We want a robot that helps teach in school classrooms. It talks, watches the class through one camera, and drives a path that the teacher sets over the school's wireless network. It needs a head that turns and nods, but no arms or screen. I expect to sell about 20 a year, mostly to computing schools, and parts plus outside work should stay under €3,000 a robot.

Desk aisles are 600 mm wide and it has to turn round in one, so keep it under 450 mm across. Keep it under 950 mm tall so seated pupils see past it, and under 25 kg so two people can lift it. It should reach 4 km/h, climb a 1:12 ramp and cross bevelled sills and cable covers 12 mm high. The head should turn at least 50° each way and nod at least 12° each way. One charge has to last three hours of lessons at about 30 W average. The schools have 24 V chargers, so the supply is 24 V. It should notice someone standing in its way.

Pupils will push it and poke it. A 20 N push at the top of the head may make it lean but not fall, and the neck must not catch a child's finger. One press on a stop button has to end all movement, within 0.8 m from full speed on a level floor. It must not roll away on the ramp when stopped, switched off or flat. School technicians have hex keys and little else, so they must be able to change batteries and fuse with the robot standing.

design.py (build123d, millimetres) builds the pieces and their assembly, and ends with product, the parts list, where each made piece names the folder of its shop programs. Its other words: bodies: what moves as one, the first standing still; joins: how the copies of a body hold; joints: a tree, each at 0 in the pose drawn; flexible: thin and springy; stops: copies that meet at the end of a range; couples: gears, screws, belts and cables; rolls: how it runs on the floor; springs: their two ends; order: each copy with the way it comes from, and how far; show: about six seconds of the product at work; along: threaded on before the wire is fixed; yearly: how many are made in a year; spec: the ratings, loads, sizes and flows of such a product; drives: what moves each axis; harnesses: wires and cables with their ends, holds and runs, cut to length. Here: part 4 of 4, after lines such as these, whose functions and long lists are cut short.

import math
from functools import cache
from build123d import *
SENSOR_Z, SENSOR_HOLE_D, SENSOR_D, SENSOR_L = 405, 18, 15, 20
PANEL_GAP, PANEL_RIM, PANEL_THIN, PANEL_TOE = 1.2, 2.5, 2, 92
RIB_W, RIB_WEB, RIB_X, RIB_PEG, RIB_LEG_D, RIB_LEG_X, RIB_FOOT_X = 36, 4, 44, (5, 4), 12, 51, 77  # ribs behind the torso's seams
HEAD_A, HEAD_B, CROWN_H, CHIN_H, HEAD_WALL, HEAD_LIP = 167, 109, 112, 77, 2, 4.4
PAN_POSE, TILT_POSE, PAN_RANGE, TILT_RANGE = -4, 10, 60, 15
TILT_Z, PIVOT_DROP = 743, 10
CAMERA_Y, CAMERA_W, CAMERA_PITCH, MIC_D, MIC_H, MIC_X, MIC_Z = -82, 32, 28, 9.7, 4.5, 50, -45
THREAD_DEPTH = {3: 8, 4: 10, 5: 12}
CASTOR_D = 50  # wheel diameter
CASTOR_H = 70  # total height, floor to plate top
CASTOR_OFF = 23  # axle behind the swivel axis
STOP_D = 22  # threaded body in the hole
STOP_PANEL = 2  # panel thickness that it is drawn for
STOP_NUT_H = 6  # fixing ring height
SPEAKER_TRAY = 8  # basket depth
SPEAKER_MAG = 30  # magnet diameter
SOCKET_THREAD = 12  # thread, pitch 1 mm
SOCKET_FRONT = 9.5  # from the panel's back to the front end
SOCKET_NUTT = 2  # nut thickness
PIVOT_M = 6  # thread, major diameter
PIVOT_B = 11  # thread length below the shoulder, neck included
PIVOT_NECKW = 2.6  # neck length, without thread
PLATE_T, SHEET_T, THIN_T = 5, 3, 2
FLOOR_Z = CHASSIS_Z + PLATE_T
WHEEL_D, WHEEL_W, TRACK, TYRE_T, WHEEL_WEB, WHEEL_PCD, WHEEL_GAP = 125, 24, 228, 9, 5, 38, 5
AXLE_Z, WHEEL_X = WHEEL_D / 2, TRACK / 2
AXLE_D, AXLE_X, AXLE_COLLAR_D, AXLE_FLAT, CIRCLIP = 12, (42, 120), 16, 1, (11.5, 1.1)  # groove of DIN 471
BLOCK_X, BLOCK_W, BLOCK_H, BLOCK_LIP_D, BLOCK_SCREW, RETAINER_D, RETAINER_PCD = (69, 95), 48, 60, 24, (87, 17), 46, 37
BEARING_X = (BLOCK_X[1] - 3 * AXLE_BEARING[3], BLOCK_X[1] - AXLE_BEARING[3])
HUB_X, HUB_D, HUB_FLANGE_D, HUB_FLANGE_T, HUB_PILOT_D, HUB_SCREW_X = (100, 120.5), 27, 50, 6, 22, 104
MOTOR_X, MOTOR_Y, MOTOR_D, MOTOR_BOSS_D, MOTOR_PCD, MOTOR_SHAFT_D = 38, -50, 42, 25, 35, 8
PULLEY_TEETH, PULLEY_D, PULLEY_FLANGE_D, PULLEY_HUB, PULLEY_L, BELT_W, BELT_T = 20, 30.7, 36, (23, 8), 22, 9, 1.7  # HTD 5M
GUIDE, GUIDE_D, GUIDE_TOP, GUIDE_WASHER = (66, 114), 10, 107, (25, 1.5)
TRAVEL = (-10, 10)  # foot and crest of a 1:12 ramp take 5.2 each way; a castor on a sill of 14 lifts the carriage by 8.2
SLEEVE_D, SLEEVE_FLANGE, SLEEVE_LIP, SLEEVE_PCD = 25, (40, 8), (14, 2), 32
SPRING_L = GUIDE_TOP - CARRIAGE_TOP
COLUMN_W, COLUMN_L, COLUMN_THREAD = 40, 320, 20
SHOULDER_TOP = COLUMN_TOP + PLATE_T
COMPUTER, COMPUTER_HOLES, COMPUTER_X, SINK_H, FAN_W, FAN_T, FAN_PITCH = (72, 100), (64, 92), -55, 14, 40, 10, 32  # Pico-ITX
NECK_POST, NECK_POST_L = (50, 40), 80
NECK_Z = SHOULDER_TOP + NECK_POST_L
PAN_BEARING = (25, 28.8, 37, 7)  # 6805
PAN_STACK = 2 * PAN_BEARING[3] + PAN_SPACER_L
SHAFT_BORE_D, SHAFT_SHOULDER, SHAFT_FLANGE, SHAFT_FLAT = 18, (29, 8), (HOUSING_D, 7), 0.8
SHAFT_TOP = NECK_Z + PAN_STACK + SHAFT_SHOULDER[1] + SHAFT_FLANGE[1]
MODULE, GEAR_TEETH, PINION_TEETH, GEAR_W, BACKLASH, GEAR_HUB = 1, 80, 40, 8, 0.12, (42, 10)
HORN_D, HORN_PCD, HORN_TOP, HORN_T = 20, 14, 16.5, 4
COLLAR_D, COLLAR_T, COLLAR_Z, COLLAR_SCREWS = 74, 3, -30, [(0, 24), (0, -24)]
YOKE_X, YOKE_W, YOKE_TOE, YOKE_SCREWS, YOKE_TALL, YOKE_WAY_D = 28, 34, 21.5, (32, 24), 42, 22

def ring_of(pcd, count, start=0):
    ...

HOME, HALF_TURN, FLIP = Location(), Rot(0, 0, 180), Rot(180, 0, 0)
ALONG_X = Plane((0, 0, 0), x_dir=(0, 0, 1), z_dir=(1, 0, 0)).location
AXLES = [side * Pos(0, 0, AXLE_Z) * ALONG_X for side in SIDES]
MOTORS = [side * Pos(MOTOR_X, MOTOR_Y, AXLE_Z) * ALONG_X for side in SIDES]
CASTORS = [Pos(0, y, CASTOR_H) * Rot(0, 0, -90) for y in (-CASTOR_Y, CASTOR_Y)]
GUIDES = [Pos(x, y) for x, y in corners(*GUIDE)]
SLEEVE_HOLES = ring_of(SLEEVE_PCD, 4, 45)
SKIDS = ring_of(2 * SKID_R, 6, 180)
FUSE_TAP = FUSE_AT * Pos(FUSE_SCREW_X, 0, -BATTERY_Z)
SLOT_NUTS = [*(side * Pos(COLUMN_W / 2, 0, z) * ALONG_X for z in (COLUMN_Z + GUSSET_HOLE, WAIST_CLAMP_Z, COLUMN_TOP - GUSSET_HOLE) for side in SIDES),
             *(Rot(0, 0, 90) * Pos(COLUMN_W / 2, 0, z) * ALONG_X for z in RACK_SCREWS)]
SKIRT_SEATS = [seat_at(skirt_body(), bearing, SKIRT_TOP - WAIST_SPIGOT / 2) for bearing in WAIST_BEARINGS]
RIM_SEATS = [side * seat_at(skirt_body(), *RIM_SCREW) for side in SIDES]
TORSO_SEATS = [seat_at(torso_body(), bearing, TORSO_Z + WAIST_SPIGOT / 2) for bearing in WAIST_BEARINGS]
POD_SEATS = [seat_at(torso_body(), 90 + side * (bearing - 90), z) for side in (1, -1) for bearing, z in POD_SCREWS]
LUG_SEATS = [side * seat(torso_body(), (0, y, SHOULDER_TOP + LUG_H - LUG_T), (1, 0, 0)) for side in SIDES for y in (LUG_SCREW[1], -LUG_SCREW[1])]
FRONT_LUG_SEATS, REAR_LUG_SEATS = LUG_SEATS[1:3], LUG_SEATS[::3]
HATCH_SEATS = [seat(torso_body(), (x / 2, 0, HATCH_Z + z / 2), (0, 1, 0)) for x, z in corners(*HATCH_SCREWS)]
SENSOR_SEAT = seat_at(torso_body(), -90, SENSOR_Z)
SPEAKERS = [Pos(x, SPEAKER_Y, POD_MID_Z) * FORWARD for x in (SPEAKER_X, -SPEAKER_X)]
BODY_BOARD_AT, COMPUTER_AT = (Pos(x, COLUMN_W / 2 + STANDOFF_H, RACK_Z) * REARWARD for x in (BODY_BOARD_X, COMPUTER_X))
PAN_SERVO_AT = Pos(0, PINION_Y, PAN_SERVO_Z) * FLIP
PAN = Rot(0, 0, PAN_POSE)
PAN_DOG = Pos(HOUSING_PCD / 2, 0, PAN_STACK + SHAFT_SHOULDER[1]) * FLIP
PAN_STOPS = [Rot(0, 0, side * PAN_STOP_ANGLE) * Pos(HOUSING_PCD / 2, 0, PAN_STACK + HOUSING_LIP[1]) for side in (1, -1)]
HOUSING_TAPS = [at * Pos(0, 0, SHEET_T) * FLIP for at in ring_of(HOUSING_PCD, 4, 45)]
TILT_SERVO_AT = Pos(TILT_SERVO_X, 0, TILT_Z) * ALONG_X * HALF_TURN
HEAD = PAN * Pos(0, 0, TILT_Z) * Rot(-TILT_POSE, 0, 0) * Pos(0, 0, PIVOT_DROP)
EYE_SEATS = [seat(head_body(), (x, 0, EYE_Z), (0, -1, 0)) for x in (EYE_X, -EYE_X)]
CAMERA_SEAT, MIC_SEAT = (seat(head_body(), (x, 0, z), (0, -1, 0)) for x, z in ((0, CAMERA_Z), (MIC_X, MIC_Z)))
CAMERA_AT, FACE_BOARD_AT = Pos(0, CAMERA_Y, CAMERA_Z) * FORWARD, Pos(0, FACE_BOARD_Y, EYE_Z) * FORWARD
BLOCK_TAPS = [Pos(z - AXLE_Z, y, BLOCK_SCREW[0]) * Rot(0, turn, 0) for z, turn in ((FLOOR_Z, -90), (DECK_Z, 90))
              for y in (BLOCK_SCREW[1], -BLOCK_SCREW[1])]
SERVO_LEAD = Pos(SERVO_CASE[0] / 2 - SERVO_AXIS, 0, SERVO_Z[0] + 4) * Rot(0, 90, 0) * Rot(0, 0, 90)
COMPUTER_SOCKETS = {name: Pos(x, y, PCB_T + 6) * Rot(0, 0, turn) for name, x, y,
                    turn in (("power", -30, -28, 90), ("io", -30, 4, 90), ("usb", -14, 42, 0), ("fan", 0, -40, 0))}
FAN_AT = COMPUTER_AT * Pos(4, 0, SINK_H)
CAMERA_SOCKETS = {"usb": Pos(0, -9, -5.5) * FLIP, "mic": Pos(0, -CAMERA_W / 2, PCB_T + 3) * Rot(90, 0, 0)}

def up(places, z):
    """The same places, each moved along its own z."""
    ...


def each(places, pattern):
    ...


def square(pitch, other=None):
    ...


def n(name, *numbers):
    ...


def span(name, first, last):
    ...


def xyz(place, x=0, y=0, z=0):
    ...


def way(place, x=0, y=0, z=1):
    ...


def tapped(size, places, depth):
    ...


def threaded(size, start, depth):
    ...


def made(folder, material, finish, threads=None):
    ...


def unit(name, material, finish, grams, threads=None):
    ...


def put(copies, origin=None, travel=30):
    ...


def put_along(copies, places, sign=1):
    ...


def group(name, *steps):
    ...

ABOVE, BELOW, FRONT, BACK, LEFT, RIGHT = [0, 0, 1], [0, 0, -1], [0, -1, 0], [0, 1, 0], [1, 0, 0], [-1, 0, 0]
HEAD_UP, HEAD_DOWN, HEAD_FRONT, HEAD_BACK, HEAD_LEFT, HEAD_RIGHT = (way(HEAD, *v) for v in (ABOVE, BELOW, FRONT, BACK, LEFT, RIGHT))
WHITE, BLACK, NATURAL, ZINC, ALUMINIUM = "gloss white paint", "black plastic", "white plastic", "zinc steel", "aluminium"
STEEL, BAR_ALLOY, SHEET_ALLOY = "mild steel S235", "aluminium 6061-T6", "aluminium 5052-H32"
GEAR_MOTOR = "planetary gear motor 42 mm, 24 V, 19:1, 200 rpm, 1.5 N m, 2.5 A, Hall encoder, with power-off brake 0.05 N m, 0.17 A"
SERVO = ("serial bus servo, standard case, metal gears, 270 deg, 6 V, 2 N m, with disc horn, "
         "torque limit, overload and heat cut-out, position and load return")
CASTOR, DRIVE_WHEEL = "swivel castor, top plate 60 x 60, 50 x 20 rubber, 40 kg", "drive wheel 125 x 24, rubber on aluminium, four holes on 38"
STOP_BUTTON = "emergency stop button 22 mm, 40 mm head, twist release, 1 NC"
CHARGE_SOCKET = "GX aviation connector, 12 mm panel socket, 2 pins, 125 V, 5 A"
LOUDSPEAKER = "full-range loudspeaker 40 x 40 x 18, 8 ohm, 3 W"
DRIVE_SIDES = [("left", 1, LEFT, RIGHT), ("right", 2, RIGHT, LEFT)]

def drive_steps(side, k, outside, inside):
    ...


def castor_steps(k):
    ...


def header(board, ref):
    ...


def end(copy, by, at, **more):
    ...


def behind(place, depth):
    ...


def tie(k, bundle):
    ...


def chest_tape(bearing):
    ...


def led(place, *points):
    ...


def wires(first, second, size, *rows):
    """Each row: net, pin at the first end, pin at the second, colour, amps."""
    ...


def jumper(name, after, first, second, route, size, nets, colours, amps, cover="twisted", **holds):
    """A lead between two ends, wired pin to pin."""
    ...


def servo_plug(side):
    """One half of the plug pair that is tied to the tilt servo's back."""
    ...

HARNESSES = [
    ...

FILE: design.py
    jumper("Pan servo", "Slot screw-8", header("Body", "J4"), end("Servo-1", "lead", PAN_SERVO_AT * SERVO_LEAD),
           [85, [72, 54, 510], [68, 46, 532], "rear", 95, [64, 20, 578], [64, -20, 562], "front", 105, [68, -48, 598], [62, -58, 626],
            [36, -60, 635]], "AWG24", "GND +6V_PAN BUS", "brown red orange", 1, "twisted",
           **{name: {"tie": f"Neck post-{k}", "at": [NECK_POST[0] + 6.3, side * NECK_POST[1], SHOULDER_TOP + NECK_POST_L / 2], "along": [0, -1, 1]}
              for name, k, side in (("rear", 1, 1), ("front", 4, -1))}),
    jumper("Tilt servo", "Tie mount-12", servo_plug(1), end("Servo-2", "lead", PAN * TILT_SERVO_AT * SERVO_LEAD),
           [80, *led(PAN, (-11, 24, 754), (-6, 22, 732), (0, 10, 720))], "AWG24", "GND +6V_TILT BUS", "brown red orange", 1),
    {"name": "Neck loom", "after": "Head plate screw-6",
     "ends": {"body": header("Body", "J5"), "usb": end("Computer-1", "JST PH 4", COMPUTER_AT * COMPUTER_SOCKETS["usb"]), "face": header("Face", "J1"),
              "servo": {**servo_plug(-1), "mates": "Tilt servo.a"},
              "camera": end("Camera-1", "JST PH 4", HEAD * CAMERA_AT * CAMERA_SOCKETS["usb"])},
     "holds": {"shoulder": tie(7, 4.9), "cheek": tie(8, 4.9), "head": tie(6, 4)},
     "runs": [["body", 100, [40, 54, 506], [16, 50, 514], [14, 38, 531], "shoulder"],
              ["usb", 125, [-36, 58, 500], [-14, 62, 512], [-8, 52, 530], [8, 38, 535], "shoulder"],
              {"via": ["shoulder", 216, [12, -12, 540], [4, -12, 562], [0, 0, 586], [0, 0, 646], *led(PAN, (-3, 0, 676), (-12, 0, 693)), "cheek",
                       100, *led(PAN, (-14, -10, 734)), *led(HEAD, (-18, -32, -11), (-15, -51, -12)), "head"], "cover": "braid"},
              ["cheek", 75, *led(PAN, (-20, -8, 728), (-18, -22, 746), (-13, -24, 758)), "servo"],
              ["head", 100, *led(HEAD, (19, -48, -8), (16, -34, 8), (2, -44, 17)), "camera"],
              ["head", 95, *led(HEAD, (18, -53, 0), (10, -36, 28), (-6, -36, 39)), "face"]],
     "wires": wires("body", "servo", "AWG24 silicone", ("GND", 1, 1, "brown", 1), ("+6V_TILT", 2, 2, "red", 1), ("BUS", 3, 3, "orange", 0.01))
     + wires("body", "face", "AWG28 silicone", ("+5V_LOW>+5V", 4, 1, "red", 0.03), ("GND", 5, 2, "black", 0.03), ("EYES", 6, 3, "blue", 0.01)),
     "cables": [{"kind": "4x0.05 screened robot cable", "d": 2.2, "from": "usb", "to": "camera",
                 "cores": [["VBUS", "1", "1", "red", 0.2], ["D-", "2", "2", "white", 0.01], ["D+", "3", "3", "green", 0.01],
                           ["GND", "4", "4", "black", 0.2]]}]},
    jumper("Microphone", "Head plate screw-6", end("Camera-1", "JST PH 2", HEAD * CAMERA_AT * CAMERA_SOCKETS["mic"]),
           end("Microphone-1", "lead", behind(HEAD * MIC_SEAT, HEAD_WALL + 1 + MIC_H)),
           [75, *led(HEAD, (10, -87, -8), (36, -79, -18))], "AWG28", "MIC GND", "white black", 0.01),

    jumper("Range sensor", "@chest", header("Body", "J7"), end("Range sensor-1", "lead", behind(SENSOR_SEAT, SENSOR_L + 0.5)),
           [105, [74, 50, 400], [58, 42, 384], [32, 22, 380], "tie", 130, [22, -35, 386], [4, -80, 412]], "AWG26", "+5V_LOW GND ECHO", "red black violet",
           0.02, tie=tie(10, 2.8)),
    {"name": "Speakers", "after": "@chest",
     "ends": {"body": {**header("Body", "J6"), "fitted_in_place": True},
              **{side: end(f"Speaker terminals-{k}", "solder", SPEAKERS[k - 1] * Pos(0, -SPEAKER_MAG / 2 - 2, -SPEAKER_TRAY - 1.5) * FLIP, pitch=6)
                 for side, k, *_ in DRIVE_SIDES}},
     "holds": {"tie": tie(9, 3.2), "left tape": chest_tape(-55), "right tape": chest_tape(-110)},
     "runs": [{"via": ["body", 85, [100, 50, 488], [110, 34, 502], "tie", 150, [116, -50, 522], [118, -92, 542], "left tape"], "cover": "sleeve"},
              {"via": ["left tape", 85, [78, -122, 560], [90, -108, 577], "left"], "cover": "twisted"},
              {"via": ["left tape", 150, [20, -145, 546], "right tape", 105, [-80, -120, 558], [-96, -110, 577], "right"], "cover": "twisted"}],
     "wires": wires("body", "left", "AWG26", ("LEFT+", 1, 1, "white", 0.45), ("LEFT-", 2, 2, "black", 0.45))
     + wires("body", "right", "AWG26", ("RIGHT+", 3, 1, "red", 0.45), ("RIGHT-", 4, 2, "black", 0.45))},
]

product = {
    "name": "Eva teaching robot",
    "yearly": 20,
    "pieces": {
        "Skirt": made("skirt", "ABS", WHITE),
        "Torso front": made("torso_front", "ABS", WHITE),
        "Torso rear": made("torso_rear", "ABS", WHITE),
        "Visor": made("visor", "acrylic", "gloss black plastic"),
        "Eye lens": made("eye_lens", "acrylic", "#1560ff plastic"),
        "Camera ring": made("camera_ring", "acrylic", BLACK),
        "Grille": made("grille", "steel DC01", "#d8d8d4 paint"),
        **{name: made(name.lower().replace(" ", "_"), "PA12", finish) for finish, names in (
            (WHITE, ["Crown", "Chin", "Left pod", "Right pod", "Hatch", "Waist ring", "Neck collar"]),
            (BLACK, ["Face carrier", "Rear panel", "Left vent", "Right vent", "Sensor holder", "Skid"]),
            (NATURAL, ["Skirt lug", "Upper lap", "Lower lap", "Shoulder rib", "Hatch frame"])) for name in names},
        "Chassis": made("chassis", STEEL, ZINC, tapped(5, up(SKIDS, PLATE_T), PLATE_T)),
        "Bearing block": made("bearing_block", BAR_ALLOY, ALUMINIUM,
                              tapped(3, up(ring_of(RETAINER_PCD, 4), BLOCK_X[1]), THREAD_DEPTH[3]) + tapped(5, BLOCK_TAPS, THREAD_DEPTH[5])),
        "Axle spacer": made("axle_spacer", BAR_ALLOY, ALUMINIUM),
        "Bearing retainer": made("bearing_retainer", STEEL, ZINC),
        "Axle": made("axle", "steel C45", "blackened steel", tapped(5, [Pos(0, 0, AXLE_X[1])], THREAD_DEPTH[5])),
        "Wheel hub": made("wheel_hub", BAR_ALLOY, ALUMINIUM,
                          tapped(4, up(ring_of(WHEEL_PCD, 4, 45), WHEEL_X), HUB_FLANGE_T)
                          + tapped(4, [Pos(HUB_D / 2, 0, HUB_SCREW_X) * ALONG_X], (HUB_D - AXLE_D) / 2)),
        "Motor bracket": made("motor_bracket", STEEL, ZINC),
        "Castor carriage": made("castor_carriage", STEEL, ZINC),
        "Guide post": made("guide_post", "hardened shaft steel", "steel",  # runs greased
                           tapped(5, [Pos(0, 0, GUIDE_TOP), Pos(0, 0, FLOOR_Z) * FLIP], THREAD_DEPTH[5])),
        "Guide sleeve": made("guide_sleeve", BAR_ALLOY, ALUMINIUM, tapped(4, up(SLEEVE_HOLES, CASTOR_H), SLEEVE_FLANGE[1])),
        "Castor spring": made("castor_spring", "spring steel", "steel"),
        "Battery deck": made("battery_deck", SHEET_ALLOY, ALUMINIUM),
        "Battery stop": made("battery_stop", STEEL, ZINC),
        "Wheel guard": made("wheel_guard", STEEL, ZINC),
        "Battery pad": made("battery_pad", "foam", "black rubber"),
        "Battery bridge": made("battery_bridge", STEEL, ZINC, tapped(3, [FUSE_TAP], SHEET_T)),
        "Column": made("column", "aluminium 6063-T6", ALUMINIUM, tapped(8, [FLIP, Pos(0, 0, COLUMN_L)], COLUMN_THREAD)),
        "Electronics plate": made("electronics_plate", SHEET_ALLOY, ALUMINIUM),
        "Shoulder plate": made("shoulder_plate", SHEET_ALLOY, ALUMINIUM),
        "Neck plate": made("neck_plate", SHEET_ALLOY, ALUMINIUM),
        "Neck housing": made("neck_housing", BAR_ALLOY, ALUMINIUM, tapped(4, HOUSING_TAPS + PAN_STOPS, THREAD_DEPTH[4])),
        "Neck retainer": made("neck_retainer", STEEL, ZINC),
        "Neck spacer": made("neck_spacer", BAR_ALLOY, ALUMINIUM),
        "Neck shaft": made("neck_shaft", BAR_ALLOY, ALUMINIUM, tapped(4, [PAN_DOG], SHAFT_FLANGE[1])
                           + tapped(3, up(square(*YOKE_SCREWS) + COLLAR_SCREWS, SHAFT_TOP - NECK_Z), SHAFT_FLANGE[1])),
        "Pan gear": made("pan_gear", BAR_ALLOY, ALUMINIUM,  # runs greased
                         tapped(4, [Pos(GEAR_HUB[0] / 2, 0, -GEAR_HUB[1] / 2) * ALONG_X], (GEAR_HUB[0] - PAN_BEARING[0]) / 2)),
        "Pan pinion": made("pan_pinion", "brass C360", "brass"),
        "Servo cheek": made("servo_cheek", STEEL, ZINC),
        "Pivot cheek": made("pivot_cheek", STEEL, ZINC),
        "Tilt plate": made("tilt_plate", STEEL, ZINC),
        "Tilt bush": made("tilt_bush", "phosphor bronze", "bronze"),  # runs greased
        "Tilt hub": made("tilt_hub", "stainless steel 303", "stainless steel"),
        "Horn bracket": made("horn_bracket", SHEET_ALLOY, ALUMINIUM),
        "Pivot bracket": made("pivot_bracket", SHEET_ALLOY, ALUMINIUM),
        "Head plate": made("head_plate", SHEET_ALLOY, ALUMINIUM),
        **{name: made(name.lower().replace(" ", "_"), "FR4", "green plastic") for name in ("Drive board", "Body board", "Face board")},
        "Gear motor": unit(GEAR_MOTOR, "steel", "steel", 740, tapped(4, ring_of(MOTOR_PCD, 4, 45), 8)),
        "Motor shaft": unit(GEAR_MOTOR, "steel C45", "steel", 14),
        **{name: unit(f"timing pulley HTD 5M, 20 teeth, 9 mm belt, bore {bore}", ALUMINIUM, ALUMINIUM, 32,
                      tapped(4, [Pos(PULLEY_HUB[0] / 2, 0, PULLEY_HUB[1] / 2) * ALONG_X], (PULLEY_HUB[0] - bore) / 2))
           for name, bore in (("Motor pulley", MOTOR_SHAFT_D), ("Axle pulley", AXLE_D))},
        "Belt": unit("timing belt HTD 200-5M-9", "rubber", "black rubber", 7),
        "Wheel": unit(DRIVE_WHEEL, ALUMINIUM, ALUMINIUM, 155),
        "Tyre": unit(DRIVE_WHEEL, "rubber", "black rubber", 90),
        "Castor top": unit(CASTOR, ZINC, ZINC, 86),
        "Castor fork": unit(CASTOR, ZINC, ZINC, 93),
        "Castor wheel": unit(CASTOR, "rubber", "grey plastic", 33),
        "Circlip": {**unit("external circlip DIN 471 12 x 1", "spring steel", "blackened steel", 0.5), "flexible": True},
        "Hub washer": unit("large washer ISO 7093 M5", "steel", ZINC, 1.5),
        "Guide washer": unit("mudguard washer 5.3 x 25 x 1.5", "steel", ZINC, 5.5),
        "Ball bush": unit("linear ball bush 10 x 19 x 55, long, 588 N", "bearing steel", "ground steel", 62),
        "Tilt spacer": unit("aluminium round spacer M3 x 15, plain, outside 6", ALUMINIUM, ALUMINIUM, 0.8),
        "Fuse holder": unit("in-line blade fuse holder with cap, fixing tab, AWG16 leads and 10 A fuse", "PA6", BLACK, 12),
        **{name: unit(f"hexagon standoff M5 x {length}, steel", "steel", ZINC, round(0.38 * length),
                      tapped(5, [FLIP, Pos(0, 0, length)], THREAD_DEPTH[5]))
           for name, length in (("Deck post", BLOCK_H), ("Neck post", NECK_POST_L))},
        "Battery": unit("sealed lead-acid battery 12 V 6.4 Ah, 151 x 51 x 94, tabs 6.3", "ABS", BLACK, 1950),
        "Gusset": unit("die-cast corner bracket 28 x 28 for slot 8", ALUMINIUM, ALUMINIUM, 19),
        "Slot nut": unit("slot nut 8, M5", "steel", ZINC, 9, tapped(5, [Pos(0, 0, -1)], 8)),
        "Tie mount": unit("adhesive cable tie mount 13 x 13", "PA6", BLACK, 0.4),
        "Computer": unit("Pico-ITX single-board computer 5 V 10 W with wireless LAN, flash storage and heat sink", "FR4", "green plastic", 150,
                         tapped(3, each([COMPUTER_AT.inverse() * FAN_AT], square(FAN_PITCH)), THREAD_DEPTH[3])),
        "Fan": unit("axial fan 40 x 40 x 10, 5 V 0.6 W", "PBT", BLACK, 14),
        "Servo": unit(SERVO, "PA6-GF30", BLACK, 59),
        "Servo horn": unit(SERVO, ALUMINIUM, ALUMINIUM, 5, tapped(3, up(ring_of(HORN_PCD, 4), HORN_TOP), HORN_T)),
        "Pivot screw": unit("shoulder screw 8 x 10, M6, ISO 7379, 12.9", "alloy steel 12.9", "blackened steel", 11.1,
                            threaded(PIVOT_M, -PIVOT_NECKW, PIVOT_B - PIVOT_NECKW)),
        "Pivot bush": unit("flanged plain bush 8 x 10 x 7.5, flange 15, plastic", "filled pa6 with solid lubricant", "dark grey plastic", 0.45),
        "Camera": unit("USB camera module 32 x 32, 5 V 1 W, M12 lens, microphone input", "FR4", BLACK, 14),
        "Microphone": unit("electret microphone capsule 9.7 x 4.5 with leads", ALUMINIUM, BLACK, 1),
        "Range sensor": unit("ultrasonic range sensor 15 x 20, 5 V, 3.3 V pulse output, with lead", ALUMINIUM, BLACK, 8),
        "Speaker frame": unit(LOUDSPEAKER, ZINC, ZINC, 27),
        "Speaker magnet": unit(LOUDSPEAKER, "hard ferrite", "black ferrite", 16),
        "Speaker cone": {**unit(LOUDSPEAKER, "paper", "black paper", 0.8), "flexible": True},
        "Speaker terminals": unit(LOUDSPEAKER, "tinned brass on fibre board", "tin", 0.38),
        "Stop body": unit(STOP_BUTTON, "PA6", BLACK, 14, threaded(STOP_D, -0.5, 12.5)),
        "Stop button": unit(STOP_BUTTON, "PA6", "red plastic", 14),
        "Stop nut": unit(STOP_BUTTON, "PA6", "grey plastic", 4, tapped(STOP_D, [Pos(0, 0, -STOP_PANEL)], STOP_NUT_H)),
        "Stop contact": unit(STOP_BUTTON, "PA6", "grey plastic", 17),
        "Main switch": unit("round rocker switch, hole 20, on-off, 10 A", "PA6", BLACK, 5),
        "Charge socket": unit(CHARGE_SOCKET, "zinc alloy, nickel plated", "nickel", 5.2, threaded(SOCKET_THREAD, SOCKET_FRONT, SOCKET_FRONT)),
        "Socket insulator": unit(CHARGE_SOCKET, "phenolic", BLACK, 0.6),
        "Socket pins": unit(CHARGE_SOCKET, "brass, silver plated", "brass", 0.2),
        "Socket nut": unit(CHARGE_SOCKET, "brass, nickel plated", "nickel", 1,
                           tapped(SOCKET_THREAD, [Pos(0, 0, PANEL_THIN + SOCKET_NUTT)], SOCKET_NUTT)),
        "Skirt screw": {"bought": "ISO7380 M4x8", "finish": WHITE},  # its head is painted with the skirt
        # Screws in tapped metal are set with medium threadlocker; through screws have lock nuts.
        **{name: {"bought": size} for size, names in {
            "BEARING 6001": ["Axle bearing outer", "Axle bearing inner"],
            "BEARING 6805": ["Pan bearing outer", "Pan bearing inner"],
            "ISO4026 M4x6": ["Axle set screw"],
            "ISO4026 M4x8": ["Hub set screw", "Motor set screw", "Gear set screw"],
            "ISO4762 M3x6": ["Board screw", "Fuse screw"],
            "ISO4762 M3x8": ["Head plate screw", "Crown screw", "Collar screw"],
            "ISO4762 M3x10": ["Pan servo screw"],
            "ISO4762 M3x12": ["Pinion screw", "Yoke screw"],
            "ISO4762 M3x16": ["Fan screw", "Horn screw"],
            "ISO4762 M4x6": ["Stop screw"],
            "ISO4762 M4x10": ["Shoulder plate screw"],
            "ISO4762 M4x12": ["Wheel screw", "Sleeve screw"],
            "ISO4762 M4x14": ["Housing screw"],
            "ISO4762 M5x12": ["Neck post screw"],
            "ISO4762 M5x14": ["Chassis screw"],
            "ISO4762 M5x16": ["Deck screw"],
            "ISO4762 M5x20": ["Guard screw"],
            "ISO4762 M8x20": ["Column screw"],
            "ISO7380 M3x8": ["Retainer screw"],
            "ISO7380 M3x30": ["Tilt servo screw"],
            "ISO7380 M4x8": ["Motor screw", "Pod screw", "Shell screw"],
            "ISO7380 M5x10": ["Hub screw", "Skid screw"],
            "ISO7380 M5x12": ["Slot screw", "Tension screw", "Guide screw"],
            "ISO7380 M5x16": ["Gusset screw"],
            "ISO7380 M6x16": ["Castor screw"],
            "ISO10511 M3": ["Pan servo nut", "Tilt servo nut"],
            "ISO7040 M5": ["Gusset nut"],
            "ISO7040 M6": ["Castor nut", "Pivot nut"],
            "CLINCH M3": ["Head plate nut"],
            "CLINCH M5": ["Tension nut"],
            "TAPPING 2.2x6.5": ["Camera screw"],
            "TAPPING 2.9x9.5": ["Face board screw", "Speaker screw"],
            "STANDOFF M3x8": ["Standoff"],
            "INSERT M3x4": ["Chin insert", "Crown insert"],
            "INSERT M4x6": ["Waist insert", "Panel insert", "Rib insert", "Pod insert", "Hatch insert", "Skirt insert"]}.items() for name in names},
    },
    "bodies": {
        "base": ["Chassis-1"],
        **{f"{side} wheel": [*(f"{name}-{k}" for name in ("Axle", "Circlip", "Axle pulley", "Axle set screw", "Wheel hub", "Hub set screw",
                                                          "Hub washer", "Hub screw", "Wheel", "Tyre")),
                             *span("Axle bearing inner", 2 * k - 1, 2 * k), *span("Wheel screw", 4 * k - 3, 4 * k)] for side, k, *_ in DRIVE_SIDES},
        **{f"{side} motor": [f"Motor shaft-{k}", f"Motor pulley-{k}", f"Motor set screw-{k}"] for side, k, *_ in DRIVE_SIDES},
        "carriage": ["Castor carriage-1", *n("Castor top", 1, 2), *span("Guide sleeve", 1, 4), *span("Ball bush", 1, 4), *span("Sleeve screw", 1, 16),
                     *span("Castor screw", 1, 8), *span("Castor nut", 1, 8)],
        "front fork": ["Castor fork-1"], "front roller": ["Castor wheel-1"], "rear fork": ["Castor fork-2"], "rear roller": ["Castor wheel-2"],
        "pinion": ["Pan pinion-1", "Servo horn-1", *span("Pinion screw", 1, 4)],
        "neck": ["Neck shaft-1", "Pan gear-1", "Gear set screw-1", "Stop screw-1", "Neck collar-1", "Servo cheek-1", "Pivot cheek-1", "Servo-2",
                 "Pivot screw-1", "Pivot nut-1", "Tilt plate-1", "Tilt bush-1", *n("Tie mount", 8, 12), *n("Collar screw", 1, 2), *span("Tilt spacer", 1, 4),
                 *n("Pan bearing inner", 1, 2), *span("Yoke screw", 1, 4), *span("Tilt servo screw", 1, 4), *span("Tilt servo nut", 1, 4)],
        "head": ["Head plate-1", "Servo horn-2", "Horn bracket-1", "Pivot bracket-1", "Pivot bush-1", "Chin-1", "Crown-1", "Visor-1", "Camera ring-1",
                 "Face carrier-1", "Face board-1", "Camera-1", "Microphone-1", "Tie mount-6", *n("Eye lens", 1, 2), *span("Horn screw", 1, 3),
                 "Tilt hub-1", *span("Head plate screw", 1, 10), *span("Head plate nut", 1, 6),
                 *(copy for name in ("Chin insert", "Crown insert", "Crown screw", "Camera screw", "Face board screw") for copy in span(name, 1, 4))],
    },
    "joins": [
        # Inner rings and ball bushes are slide fits with a retaining compound that a puller parts; retainers clamp the outer rings.
        *([copy, host, "glue"] for host, copies in {
            "Axle-1": n("Axle bearing inner", 1, 2), "Axle-2": n("Axle bearing inner", 3, 4), "Neck shaft-1": n("Pan bearing inner", 1, 2),
            **{f"Guide sleeve-{k}": [f"Ball bush-{k}"] for k in range(1, 5)}}.items() for copy in copies),
        ["Pivot bush-1", "Pivot bracket-1", "press"],  # sold oversize for its H7 seat, and drawn as fitted
        ["Tilt bush-1", "Tilt plate-1", "press"],
        # Nuts and standoffs are clinched, and the knurled inserts melted in; both are drawn at their holes' sizes
        *([copy, host, "press"] for host, copies in {
            "Motor bracket-1": n("Tension nut", 1, 2), "Motor bracket-2": n("Tension nut", 3, 4), "Head plate-1": span("Head plate nut", 1, 6),
            "Battery bridge-1": span("Standoff", 1, 4), "Electronics plate-1": span("Standoff", 5, 12),
            "Waist ring-1": span("Waist insert", 1, 8), "Rear panel-1": n("Panel insert", 1, 2), "Hatch frame-1": span("Hatch insert", 1, 4),
            "Shoulder rib-1": n("Rib insert", 1, 2, 5, 6), "Shoulder rib-2": n("Rib insert", 3, 4, 7, 8),
            "Left pod-1": span("Pod insert", 1, 3), "Right pod-1": span("Pod insert", 4, 6),
            "Chin-1": span("Chin insert", 1, 4), "Crown-1": span("Crown insert", 1, 4),
            "Lower lap-2": ["Skirt insert-1"], "Lower lap-1": ["Skirt insert-2"]}.items() for copy in copies),
        # Lugs and hatch frame are bedded in gap-filling adhesive while a chassis disc and the hatch hold them; tie mounts and pads are self-adhesive.
        *([copy, host, "glue"] for host, copies in {
            **{f"Skirt-{k}": [*span("Skirt lug", 3 * k - 2, 3 * k), f"Upper lap-{k}", f"Lower lap-{k}"] for k in (1, 2)},
            "Torso rear-1": ["Hatch frame-1"], "Torso front-1": ["Left vent-1", "Right vent-1", "Sensor holder-1"],
            "Sensor holder-1": ["Range sensor-1"], "Left pod-1": ["Grille-1"], "Right pod-1": ["Grille-2"],
            "Visor-1": ["Crown-1", "Camera ring-1", *n("Eye lens", 1, 2)], "Chin-1": ["Microphone-1"],
            "Battery stop-1": n("Tie mount", 1, 14), "Column-1": n("Tie mount", 2, 3, 10), "Electronics plate-1": n("Tie mount", 4, 5),
            "Face carrier-1": ["Tie mount-6"], "Battery bridge-1": n("Battery pad", 1, 2) + n("Tie mount", 11, 13), "Servo-2": ["Tie mount-12"],
            "Shoulder plate-1": n("Tie mount", 7, 9), "Pivot cheek-1": ["Tie mount-8"]}.items() for copy in copies),
        ["Main switch-1", "Rear panel-1", "snap"],
        ["Socket insulator-1", "Charge socket-1", "crimp"], ["Socket pins-1", "Socket insulator-1", "press"],  # as sold
    ],
    "joints": [
        *({"name": f"{side} {part}", "type": "hinge", "on": "base", "moves": f"{side} {part}", "at": xyz(at[k - 1], z=z), "axis": LEFT}
          for side, k, *_ in DRIVE_SIDES for part, at, z in (("wheel", AXLES, BEARING_X[1]), ("motor", MOTORS, 0))),
        {"name": "suspension", "type": "slide", "on": "base", "moves": "carriage", "at": xyz(GUIDES[0], z=CASTOR_H), "axis": ABOVE, "range": TRAVEL},
        *(joint for end, at in zip(("front", "rear"), CASTORS) for joint in (
            {"name": f"{end} swivel", "type": "hinge", "on": "carriage", "moves": f"{end} fork", "at": xyz(at), "axis": ABOVE},
            {"name": f"{end} roller", "type": "hinge", "on": f"{end} fork", "moves": f"{end} roller",
             "at": xyz(at, -CASTOR_OFF, 0, CASTOR_D / 2 - CASTOR_H), "axis": LEFT})),
        {"name": "pan", "type": "hinge", "on": "base", "moves": "neck", "at": [0, 0, NECK_Z + PAN_STACK], "axis": ABOVE,
         "range": [-PAN_RANGE - PAN_POSE, PAN_RANGE - PAN_POSE]},
        {"name": "pan servo", "type": "hinge", "on": "base", "moves": "pinion", "at": xyz(PAN_SERVO_AT), "axis": ABOVE},
        {"name": "tilt", "type": "hinge", "on": "neck", "moves": "head", "at": [0, 0, TILT_Z], "axis": HEAD_RIGHT,
         "range": [-TILT_RANGE - TILT_POSE, TILT_RANGE - TILT_POSE]},
    ],
    "stops": [{"joint": "suspension", "at": TRAVEL[0], "between": ["Guide sleeve-1", "Chassis-1"]},
              {"joint": "suspension", "at": TRAVEL[1], "between": ["Ball bush-1", "Guide washer-1"]}],
    "springs": [{"copy": f"Castor spring-{k}", "from": ["carriage", xyz(at, z=GUIDE_TOP - SPRING_L)], "to": ["base", xyz(at, z=GUIDE_TOP)]}
                for k, at in enumerate(GUIDES, 1)],
    "couples": [
        *({"follows": f"{side} motor", "drive": f"{side} wheel", "between": [f"Motor pulley-{k}", f"Axle pulley-{k}"], "belt": f"Belt-{k}"}
          for side, k, *_ in DRIVE_SIDES),
        {"follows": "pan servo", "drive": "pan", "ratio": -GEAR_TEETH / PINION_TEETH, "between": ["Pan pinion-1", "Pan gear-1"]},
    ],
    "drives": [
        *({"joint": f"{side} wheel", "by": [f"Gear motor-{k}", f"Motor shaft-{k}"], "rated": 1.4, "peak": 3, "speed": 1200, "brake": True}
          for side, k, *_ in DRIVE_SIDES),
        {"joint": "pan", "by": ["Servo-1", "Servo horn-1"], "rated": 1, "peak": 3.6, "speed": 90},
        {"joint": "tilt", "by": ["Servo-2", "Servo horn-2"], "rated": 0.65, "peak": 2, "speed": 60},
    ],
    "harnesses": HARNESSES,
    "rolls": {"along": FRONT,
              "wheels": [["left wheel", "Tyre-1"], ["right wheel", "Tyre-2"], ["front roller", "Castor wheel-1"], ["rear roller", "Castor wheel-2"]]},
    "order": [
        put("Chassis-1"), put(span("Skid", 1, 6), BELOW), put(span("Skid screw", 1, 6), BELOW),
        *(step for side in DRIVE_SIDES for step in drive_steps(*side)),
        *(group(f"guide {k}", put(f"Guide sleeve-{k}"), put(f"Ball bush-{k}", ABOVE, 40)) for k in range(1, 5)),
        group("castors", put("Castor carriage-1"), *(put(f"@guide {k}", BELOW) for k in range(1, 5)), put(span("Sleeve screw", 1, 16), ABOVE),
              *castor_steps(1), *castor_steps(2), put(span("Guide post", 1, 4), ABOVE, 70)),
        put("@castors", ABOVE, 130), put(span("Guide screw", 1, 4), BELOW),
        put(span("Castor spring", 1, 4), ABOVE, 40), put(span("Guide washer", 1, 4), ABOVE), put(span("Guide screw", 5, 8), ABOVE),
        put(span("Deck post", 1, 4), ABOVE, 70), put(span("Chassis screw", 5, 8), BELOW), put("Battery deck-1", ABOVE, 50),
        put("Battery stop-1", ABOVE), put(n("Deck screw", 1, 2), ABOVE), put(n("Tie mount", 1, 14), BACK, 15),
        group("waist", put("Waist ring-1"), *put_along(span("Waist insert", 1, 8), SKIRT_SEATS + TORSO_SEATS)),
        group("column", put("Battery bridge-1"), put(span("Standoff", 1, 4), RIGHT, 12), put("Column-1", ABOVE), put("Column screw-1", BELOW),
              put(n("Slot nut", 1, 2, 7), ABOVE, COLUMN_L), put(n("Gusset", 1, 2), ABOVE),
              *put_along(n("Slot screw", 1, 2), SLOT_NUTS), put(n("Gusset screw", 1, 2), BELOW), put(n("Gusset nut", 1, 2), ABOVE),
              put(n("Slot nut", 3, 4, 8), ABOVE, COLUMN_L), put(n("Battery pad", 1, 2), BELOW), put("Tie mount-2", BACK),
              put(["Fuse holder-1", "Tie mount-11"], ABOVE), put("Fuse screw-1", ABOVE), put("Tie mount-13", RIGHT, 15)),
        put("@column", ABOVE, 120), put(n("Deck screw", 5, 6), ABOVE), {"put": ["Drive board-1"], "path": [[10, 0, 0], [0, 0, 100]]},
        put(span("Board screw", 1, 4), LEFT), put("Wheel guard-1", ABOVE, 100), put(n("Guard screw", 1, 2), ABOVE),
        put("Battery-1", FRONT, 200), put("Battery-2", FRONT, 200), put("Battery stop-2", ABOVE), put(n("Deck screw", 3, 4), ABOVE),
        put("@waist", ABOVE, COLUMN_L), *put_along(n("Slot screw", 3, 4), SLOT_NUTS[2:]), put("Tie mount-3", BACK), put(n("Slot nut", 5, 6), ABOVE),
        put("Shoulder plate-1", ABOVE), put("Column screw-2", ABOVE), put(n("Gusset", 3, 4), BELOW),
        *put_along(n("Slot screw", 5, 6), SLOT_NUTS[4:]), put(n("Gusset screw", 3, 4), ABOVE), put(n("Gusset nut", 3, 4), BELOW),
        put("Tie mount-7", ABOVE), put("Tie mount-9", BELOW), put("Tie mount-10", LEFT),
        group("housing", put("Neck housing-1"), put(["Pan bearing outer-2", "Pan bearing inner-2"], BELOW, 61), put("Neck spacer-1", BELOW, 56),
              put(["Pan bearing outer-1", "Pan bearing inner-1"], BELOW), put(n("Stop screw", 2, 3), ABOVE)),
        group("tilt bearing", put("Tilt plate-1"), put("Tilt bush-1", HEAD_LEFT)),
        group("pivot", put("Pivot bracket-1"), put("Pivot bush-1", HEAD_LEFT)),
        group("head plate", put("Head plate-1"), put(span("Head plate nut", 1, 6), HEAD_DOWN), put("Horn bracket-1", HEAD_UP), put("@pivot", HEAD_UP),
              put(span("Head plate screw", 1, 4), HEAD_UP)),
        group("chin", put("Chin-1"), put(span("Chin insert", 1, 4), HEAD_UP), *put_along(["Microphone-1"], [HEAD * MIC_SEAT], -1)),
        group("yoke", put("Neck shaft-1"), put("Stop screw-1", BELOW), put("Neck collar-1", ABOVE, 46), put(n("Collar screw", 1, 2), ABOVE),
              put("Servo cheek-1", ABOVE, 60), put("Pivot cheek-1", ABOVE, 60), put(span("Yoke screw", 1, 4), ABOVE),
              {"put": ["Servo-2", "Servo horn-2"], "path": [way(PAN, -18, 0, 0), way(PAN, 0, 0, 70)]}, put("Tilt hub-1", HEAD_LEFT),
              put(span("Tilt spacer", 1, 4), HEAD_LEFT), put("@tilt bearing", HEAD_LEFT), put(span("Tilt servo screw", 1, 4), HEAD_LEFT, 40),
              put(span("Tilt servo nut", 1, 4), HEAD_RIGHT), put("Tie mount-8", HEAD_LEFT, 15), put("Tie mount-12", HEAD_RIGHT, 12),
              put("@head plate", ABOVE, 90), put(span("Horn screw", 1, 3), HEAD_LEFT), put("Pivot screw-1", HEAD_RIGHT),
              put("Pivot nut-1", HEAD_LEFT, 10), put("@chin", BELOW, 166), put(span("Head plate screw", 7, 10), HEAD_UP)),
        group("neck", put("Neck plate-1"), put("@housing", ABOVE), put("Neck retainer-1", BELOW), put(span("Housing screw", 1, 4), BELOW),
              put(["Servo-1", "Servo horn-1"], ABOVE, 40), put(span("Pan servo screw", 1, 4), ABOVE, 40), put(span("Pan servo nut", 1, 4), BELOW),
              put(span("Neck post", 1, 4), BELOW), put(span("Neck post screw", 5, 8), ABOVE), put("@yoke", ABOVE, 96), put("Pan gear-1", BELOW, 80),
              put("Gear set screw-1", way(PAN, *LEFT)), put("Pan pinion-1", BELOW), put(span("Pinion screw", 1, 4), BELOW)),
        put("@neck", ABOVE, 40), put(span("Neck post screw", 1, 4), BELOW),
        group("rack", put("Electronics plate-1"), put(span("Standoff", 5, 12), FRONT), put(["Body board-1", "Computer-1"], BACK),
              put(span("Board screw", 5, 12), BACK),
              put("Fan-1", BACK), put(span("Fan screw", 1, 4), BACK), put(n("Tie mount", 4, 5), BACK)),
        put("@rack", BACK, 120), put(n("Slot screw", 7, 8), BACK),
        group("panel", put("Rear panel-1"), put(n("Panel insert", 1, 2), BELOW), put(["Stop body-1", "Stop button-1"], BACK, 50),
              put("Stop nut-1", FRONT), put("Stop contact-1", FRONT), put("Main switch-1", BACK, 50),
              put(["Charge socket-1", "Socket insulator-1", "Socket pins-1"], FRONT), put("Socket nut-1", BACK)),
        put("@panel", ABOVE), put(n("Shoulder plate screw", 1, 2), BELOW),
        group("face", put("Face carrier-1"), put("Camera-1", HEAD_FRONT), put(span("Camera screw", 1, 4), HEAD_FRONT),
              put(["Face board-1", "Tie mount-6"], HEAD_BACK), put(span("Face board screw", 1, 4), HEAD_BACK)),
        put("@face", HEAD_UP, 40), put(n("Head plate screw", 5, 6), HEAD_UP),
        group("crown", put("Crown-1"), put(span("Crown insert", 1, 4), HEAD_DOWN), put("Visor-1", HEAD_FRONT),
              *put_along([*n("Eye lens", 1, 2), "Camera ring-1"], [HEAD * at for at in (*EYE_SEATS, CAMERA_SEAT)])),
        put("@crown", HEAD_UP, 100), {"put": span("Crown screw", 1, 4), "path": [way(HEAD, z=-30), way(HEAD, 0, 150, 0)]},
        *(group(f"{side} pod", put(f"{side.title()} pod-1"), *put_along(span("Pod insert", 3 * k - 2, 3 * k), POD_SEATS[3 * k - 3:], -1),
                put([f"Speaker {part}-{k}" for part in ("frame", "magnet", "cone", "terminals")], FRONT),
                put(span("Speaker screw", 4 * k - 3, 4 * k), FRONT), put(f"Grille-{k}", [outside[0] / 2, -1, 0]))
          for side, k, outside, _ in DRIVE_SIDES),
        *(step for side, k, outside, _ in DRIVE_SIDES for step in (
            group(f"{side} rib", put(f"Shoulder rib-{k}"), put(n("Rib insert", 2 * k - 1, 2 * k), BELOW, 15),
                  *put_along(n("Rib insert", 2 * k + 3, 2 * k + 4), LUG_SEATS[2 * k - 2:])),
            {"put": [f"@{side} rib"], "path": [[0, 0, RIB_PEG[1] + 1], [150 * outside[0], 0, 0]]})),
        put(span("Shoulder plate screw", 3, 6), BELOW),
        group("chest", put("Torso front-1"), put(["Left vent-1", "Right vent-1"], FRONT),
              *put_along(["Sensor holder-1", "Range sensor-1"], [SENSOR_SEAT] * 2, -1), put("@left pod", [0.3, -1, 0], 40),
              put("@right pod", [-0.3, -1, 0], 40),
              *put_along(span("Pod screw", 1, 6), POD_SEATS, -1)),
        put("@chest", FRONT, 150), *put_along(n("Shell screw", 1, 2, 15, 16), TORSO_SEATS[:2] + FRONT_LUG_SEATS),
        group("back", put("Hatch frame-1"), *put_along(span("Hatch insert", 1, 4), HATCH_SEATS), put("Torso rear-1", BACK, 160), put("Hatch-1", BACK),
              *put_along(span("Shell screw", 7, 10), HATCH_SEATS)),
        put("@back", BACK, 200), *put_along(span("Shell screw", 3, 6), TORSO_SEATS[2:] + REAR_LUG_SEATS),
        *(step for k, outside, inside in ((2, BACK, FRONT), (1, FRONT, BACK)) for step in (
            group(f"lap {k}", put(f"Lower lap-{k}"), *put_along([f"Skirt insert-{3 - k}"], [RIM_SEATS[2 - k]])),
            group(f"skirt {k}", put(f"Skirt-{k}"), put(f"@lap {k}", inside), put([f"Upper lap-{k}", *span("Skirt lug", 3 * k - 2, 3 * k)], inside)),
            put(f"@skirt {k}", outside, 220))),
        *put_along(n("Skirt screw", 1, 2) + span("Shell screw", 11, 14), RIM_SEATS + SKIRT_SEATS),
    ],
    "show": [
        {"light": True, "seconds": 0.4},
        {"move": {"roll": 400}, "seconds": 1.3},
        {"move": {"pan": 55, "tilt": -10}, "seconds": 1},
        {"move": {"pan": -45}, "seconds": 1.3},
        {"move": {"pan": -PAN_POSE, "tilt": -24}, "seconds": 0.8},
        {"move": {"tilt": 4}, "seconds": 0.6},
        {"move": {"roll": 0, "pan": 0, "tilt": 0}, "seconds": 1.5},
    ],
    "spec": {"size": [400, 400, 865], "grams": 20000, "volts": 24, "watts": 30, "run_hours": 3},
}
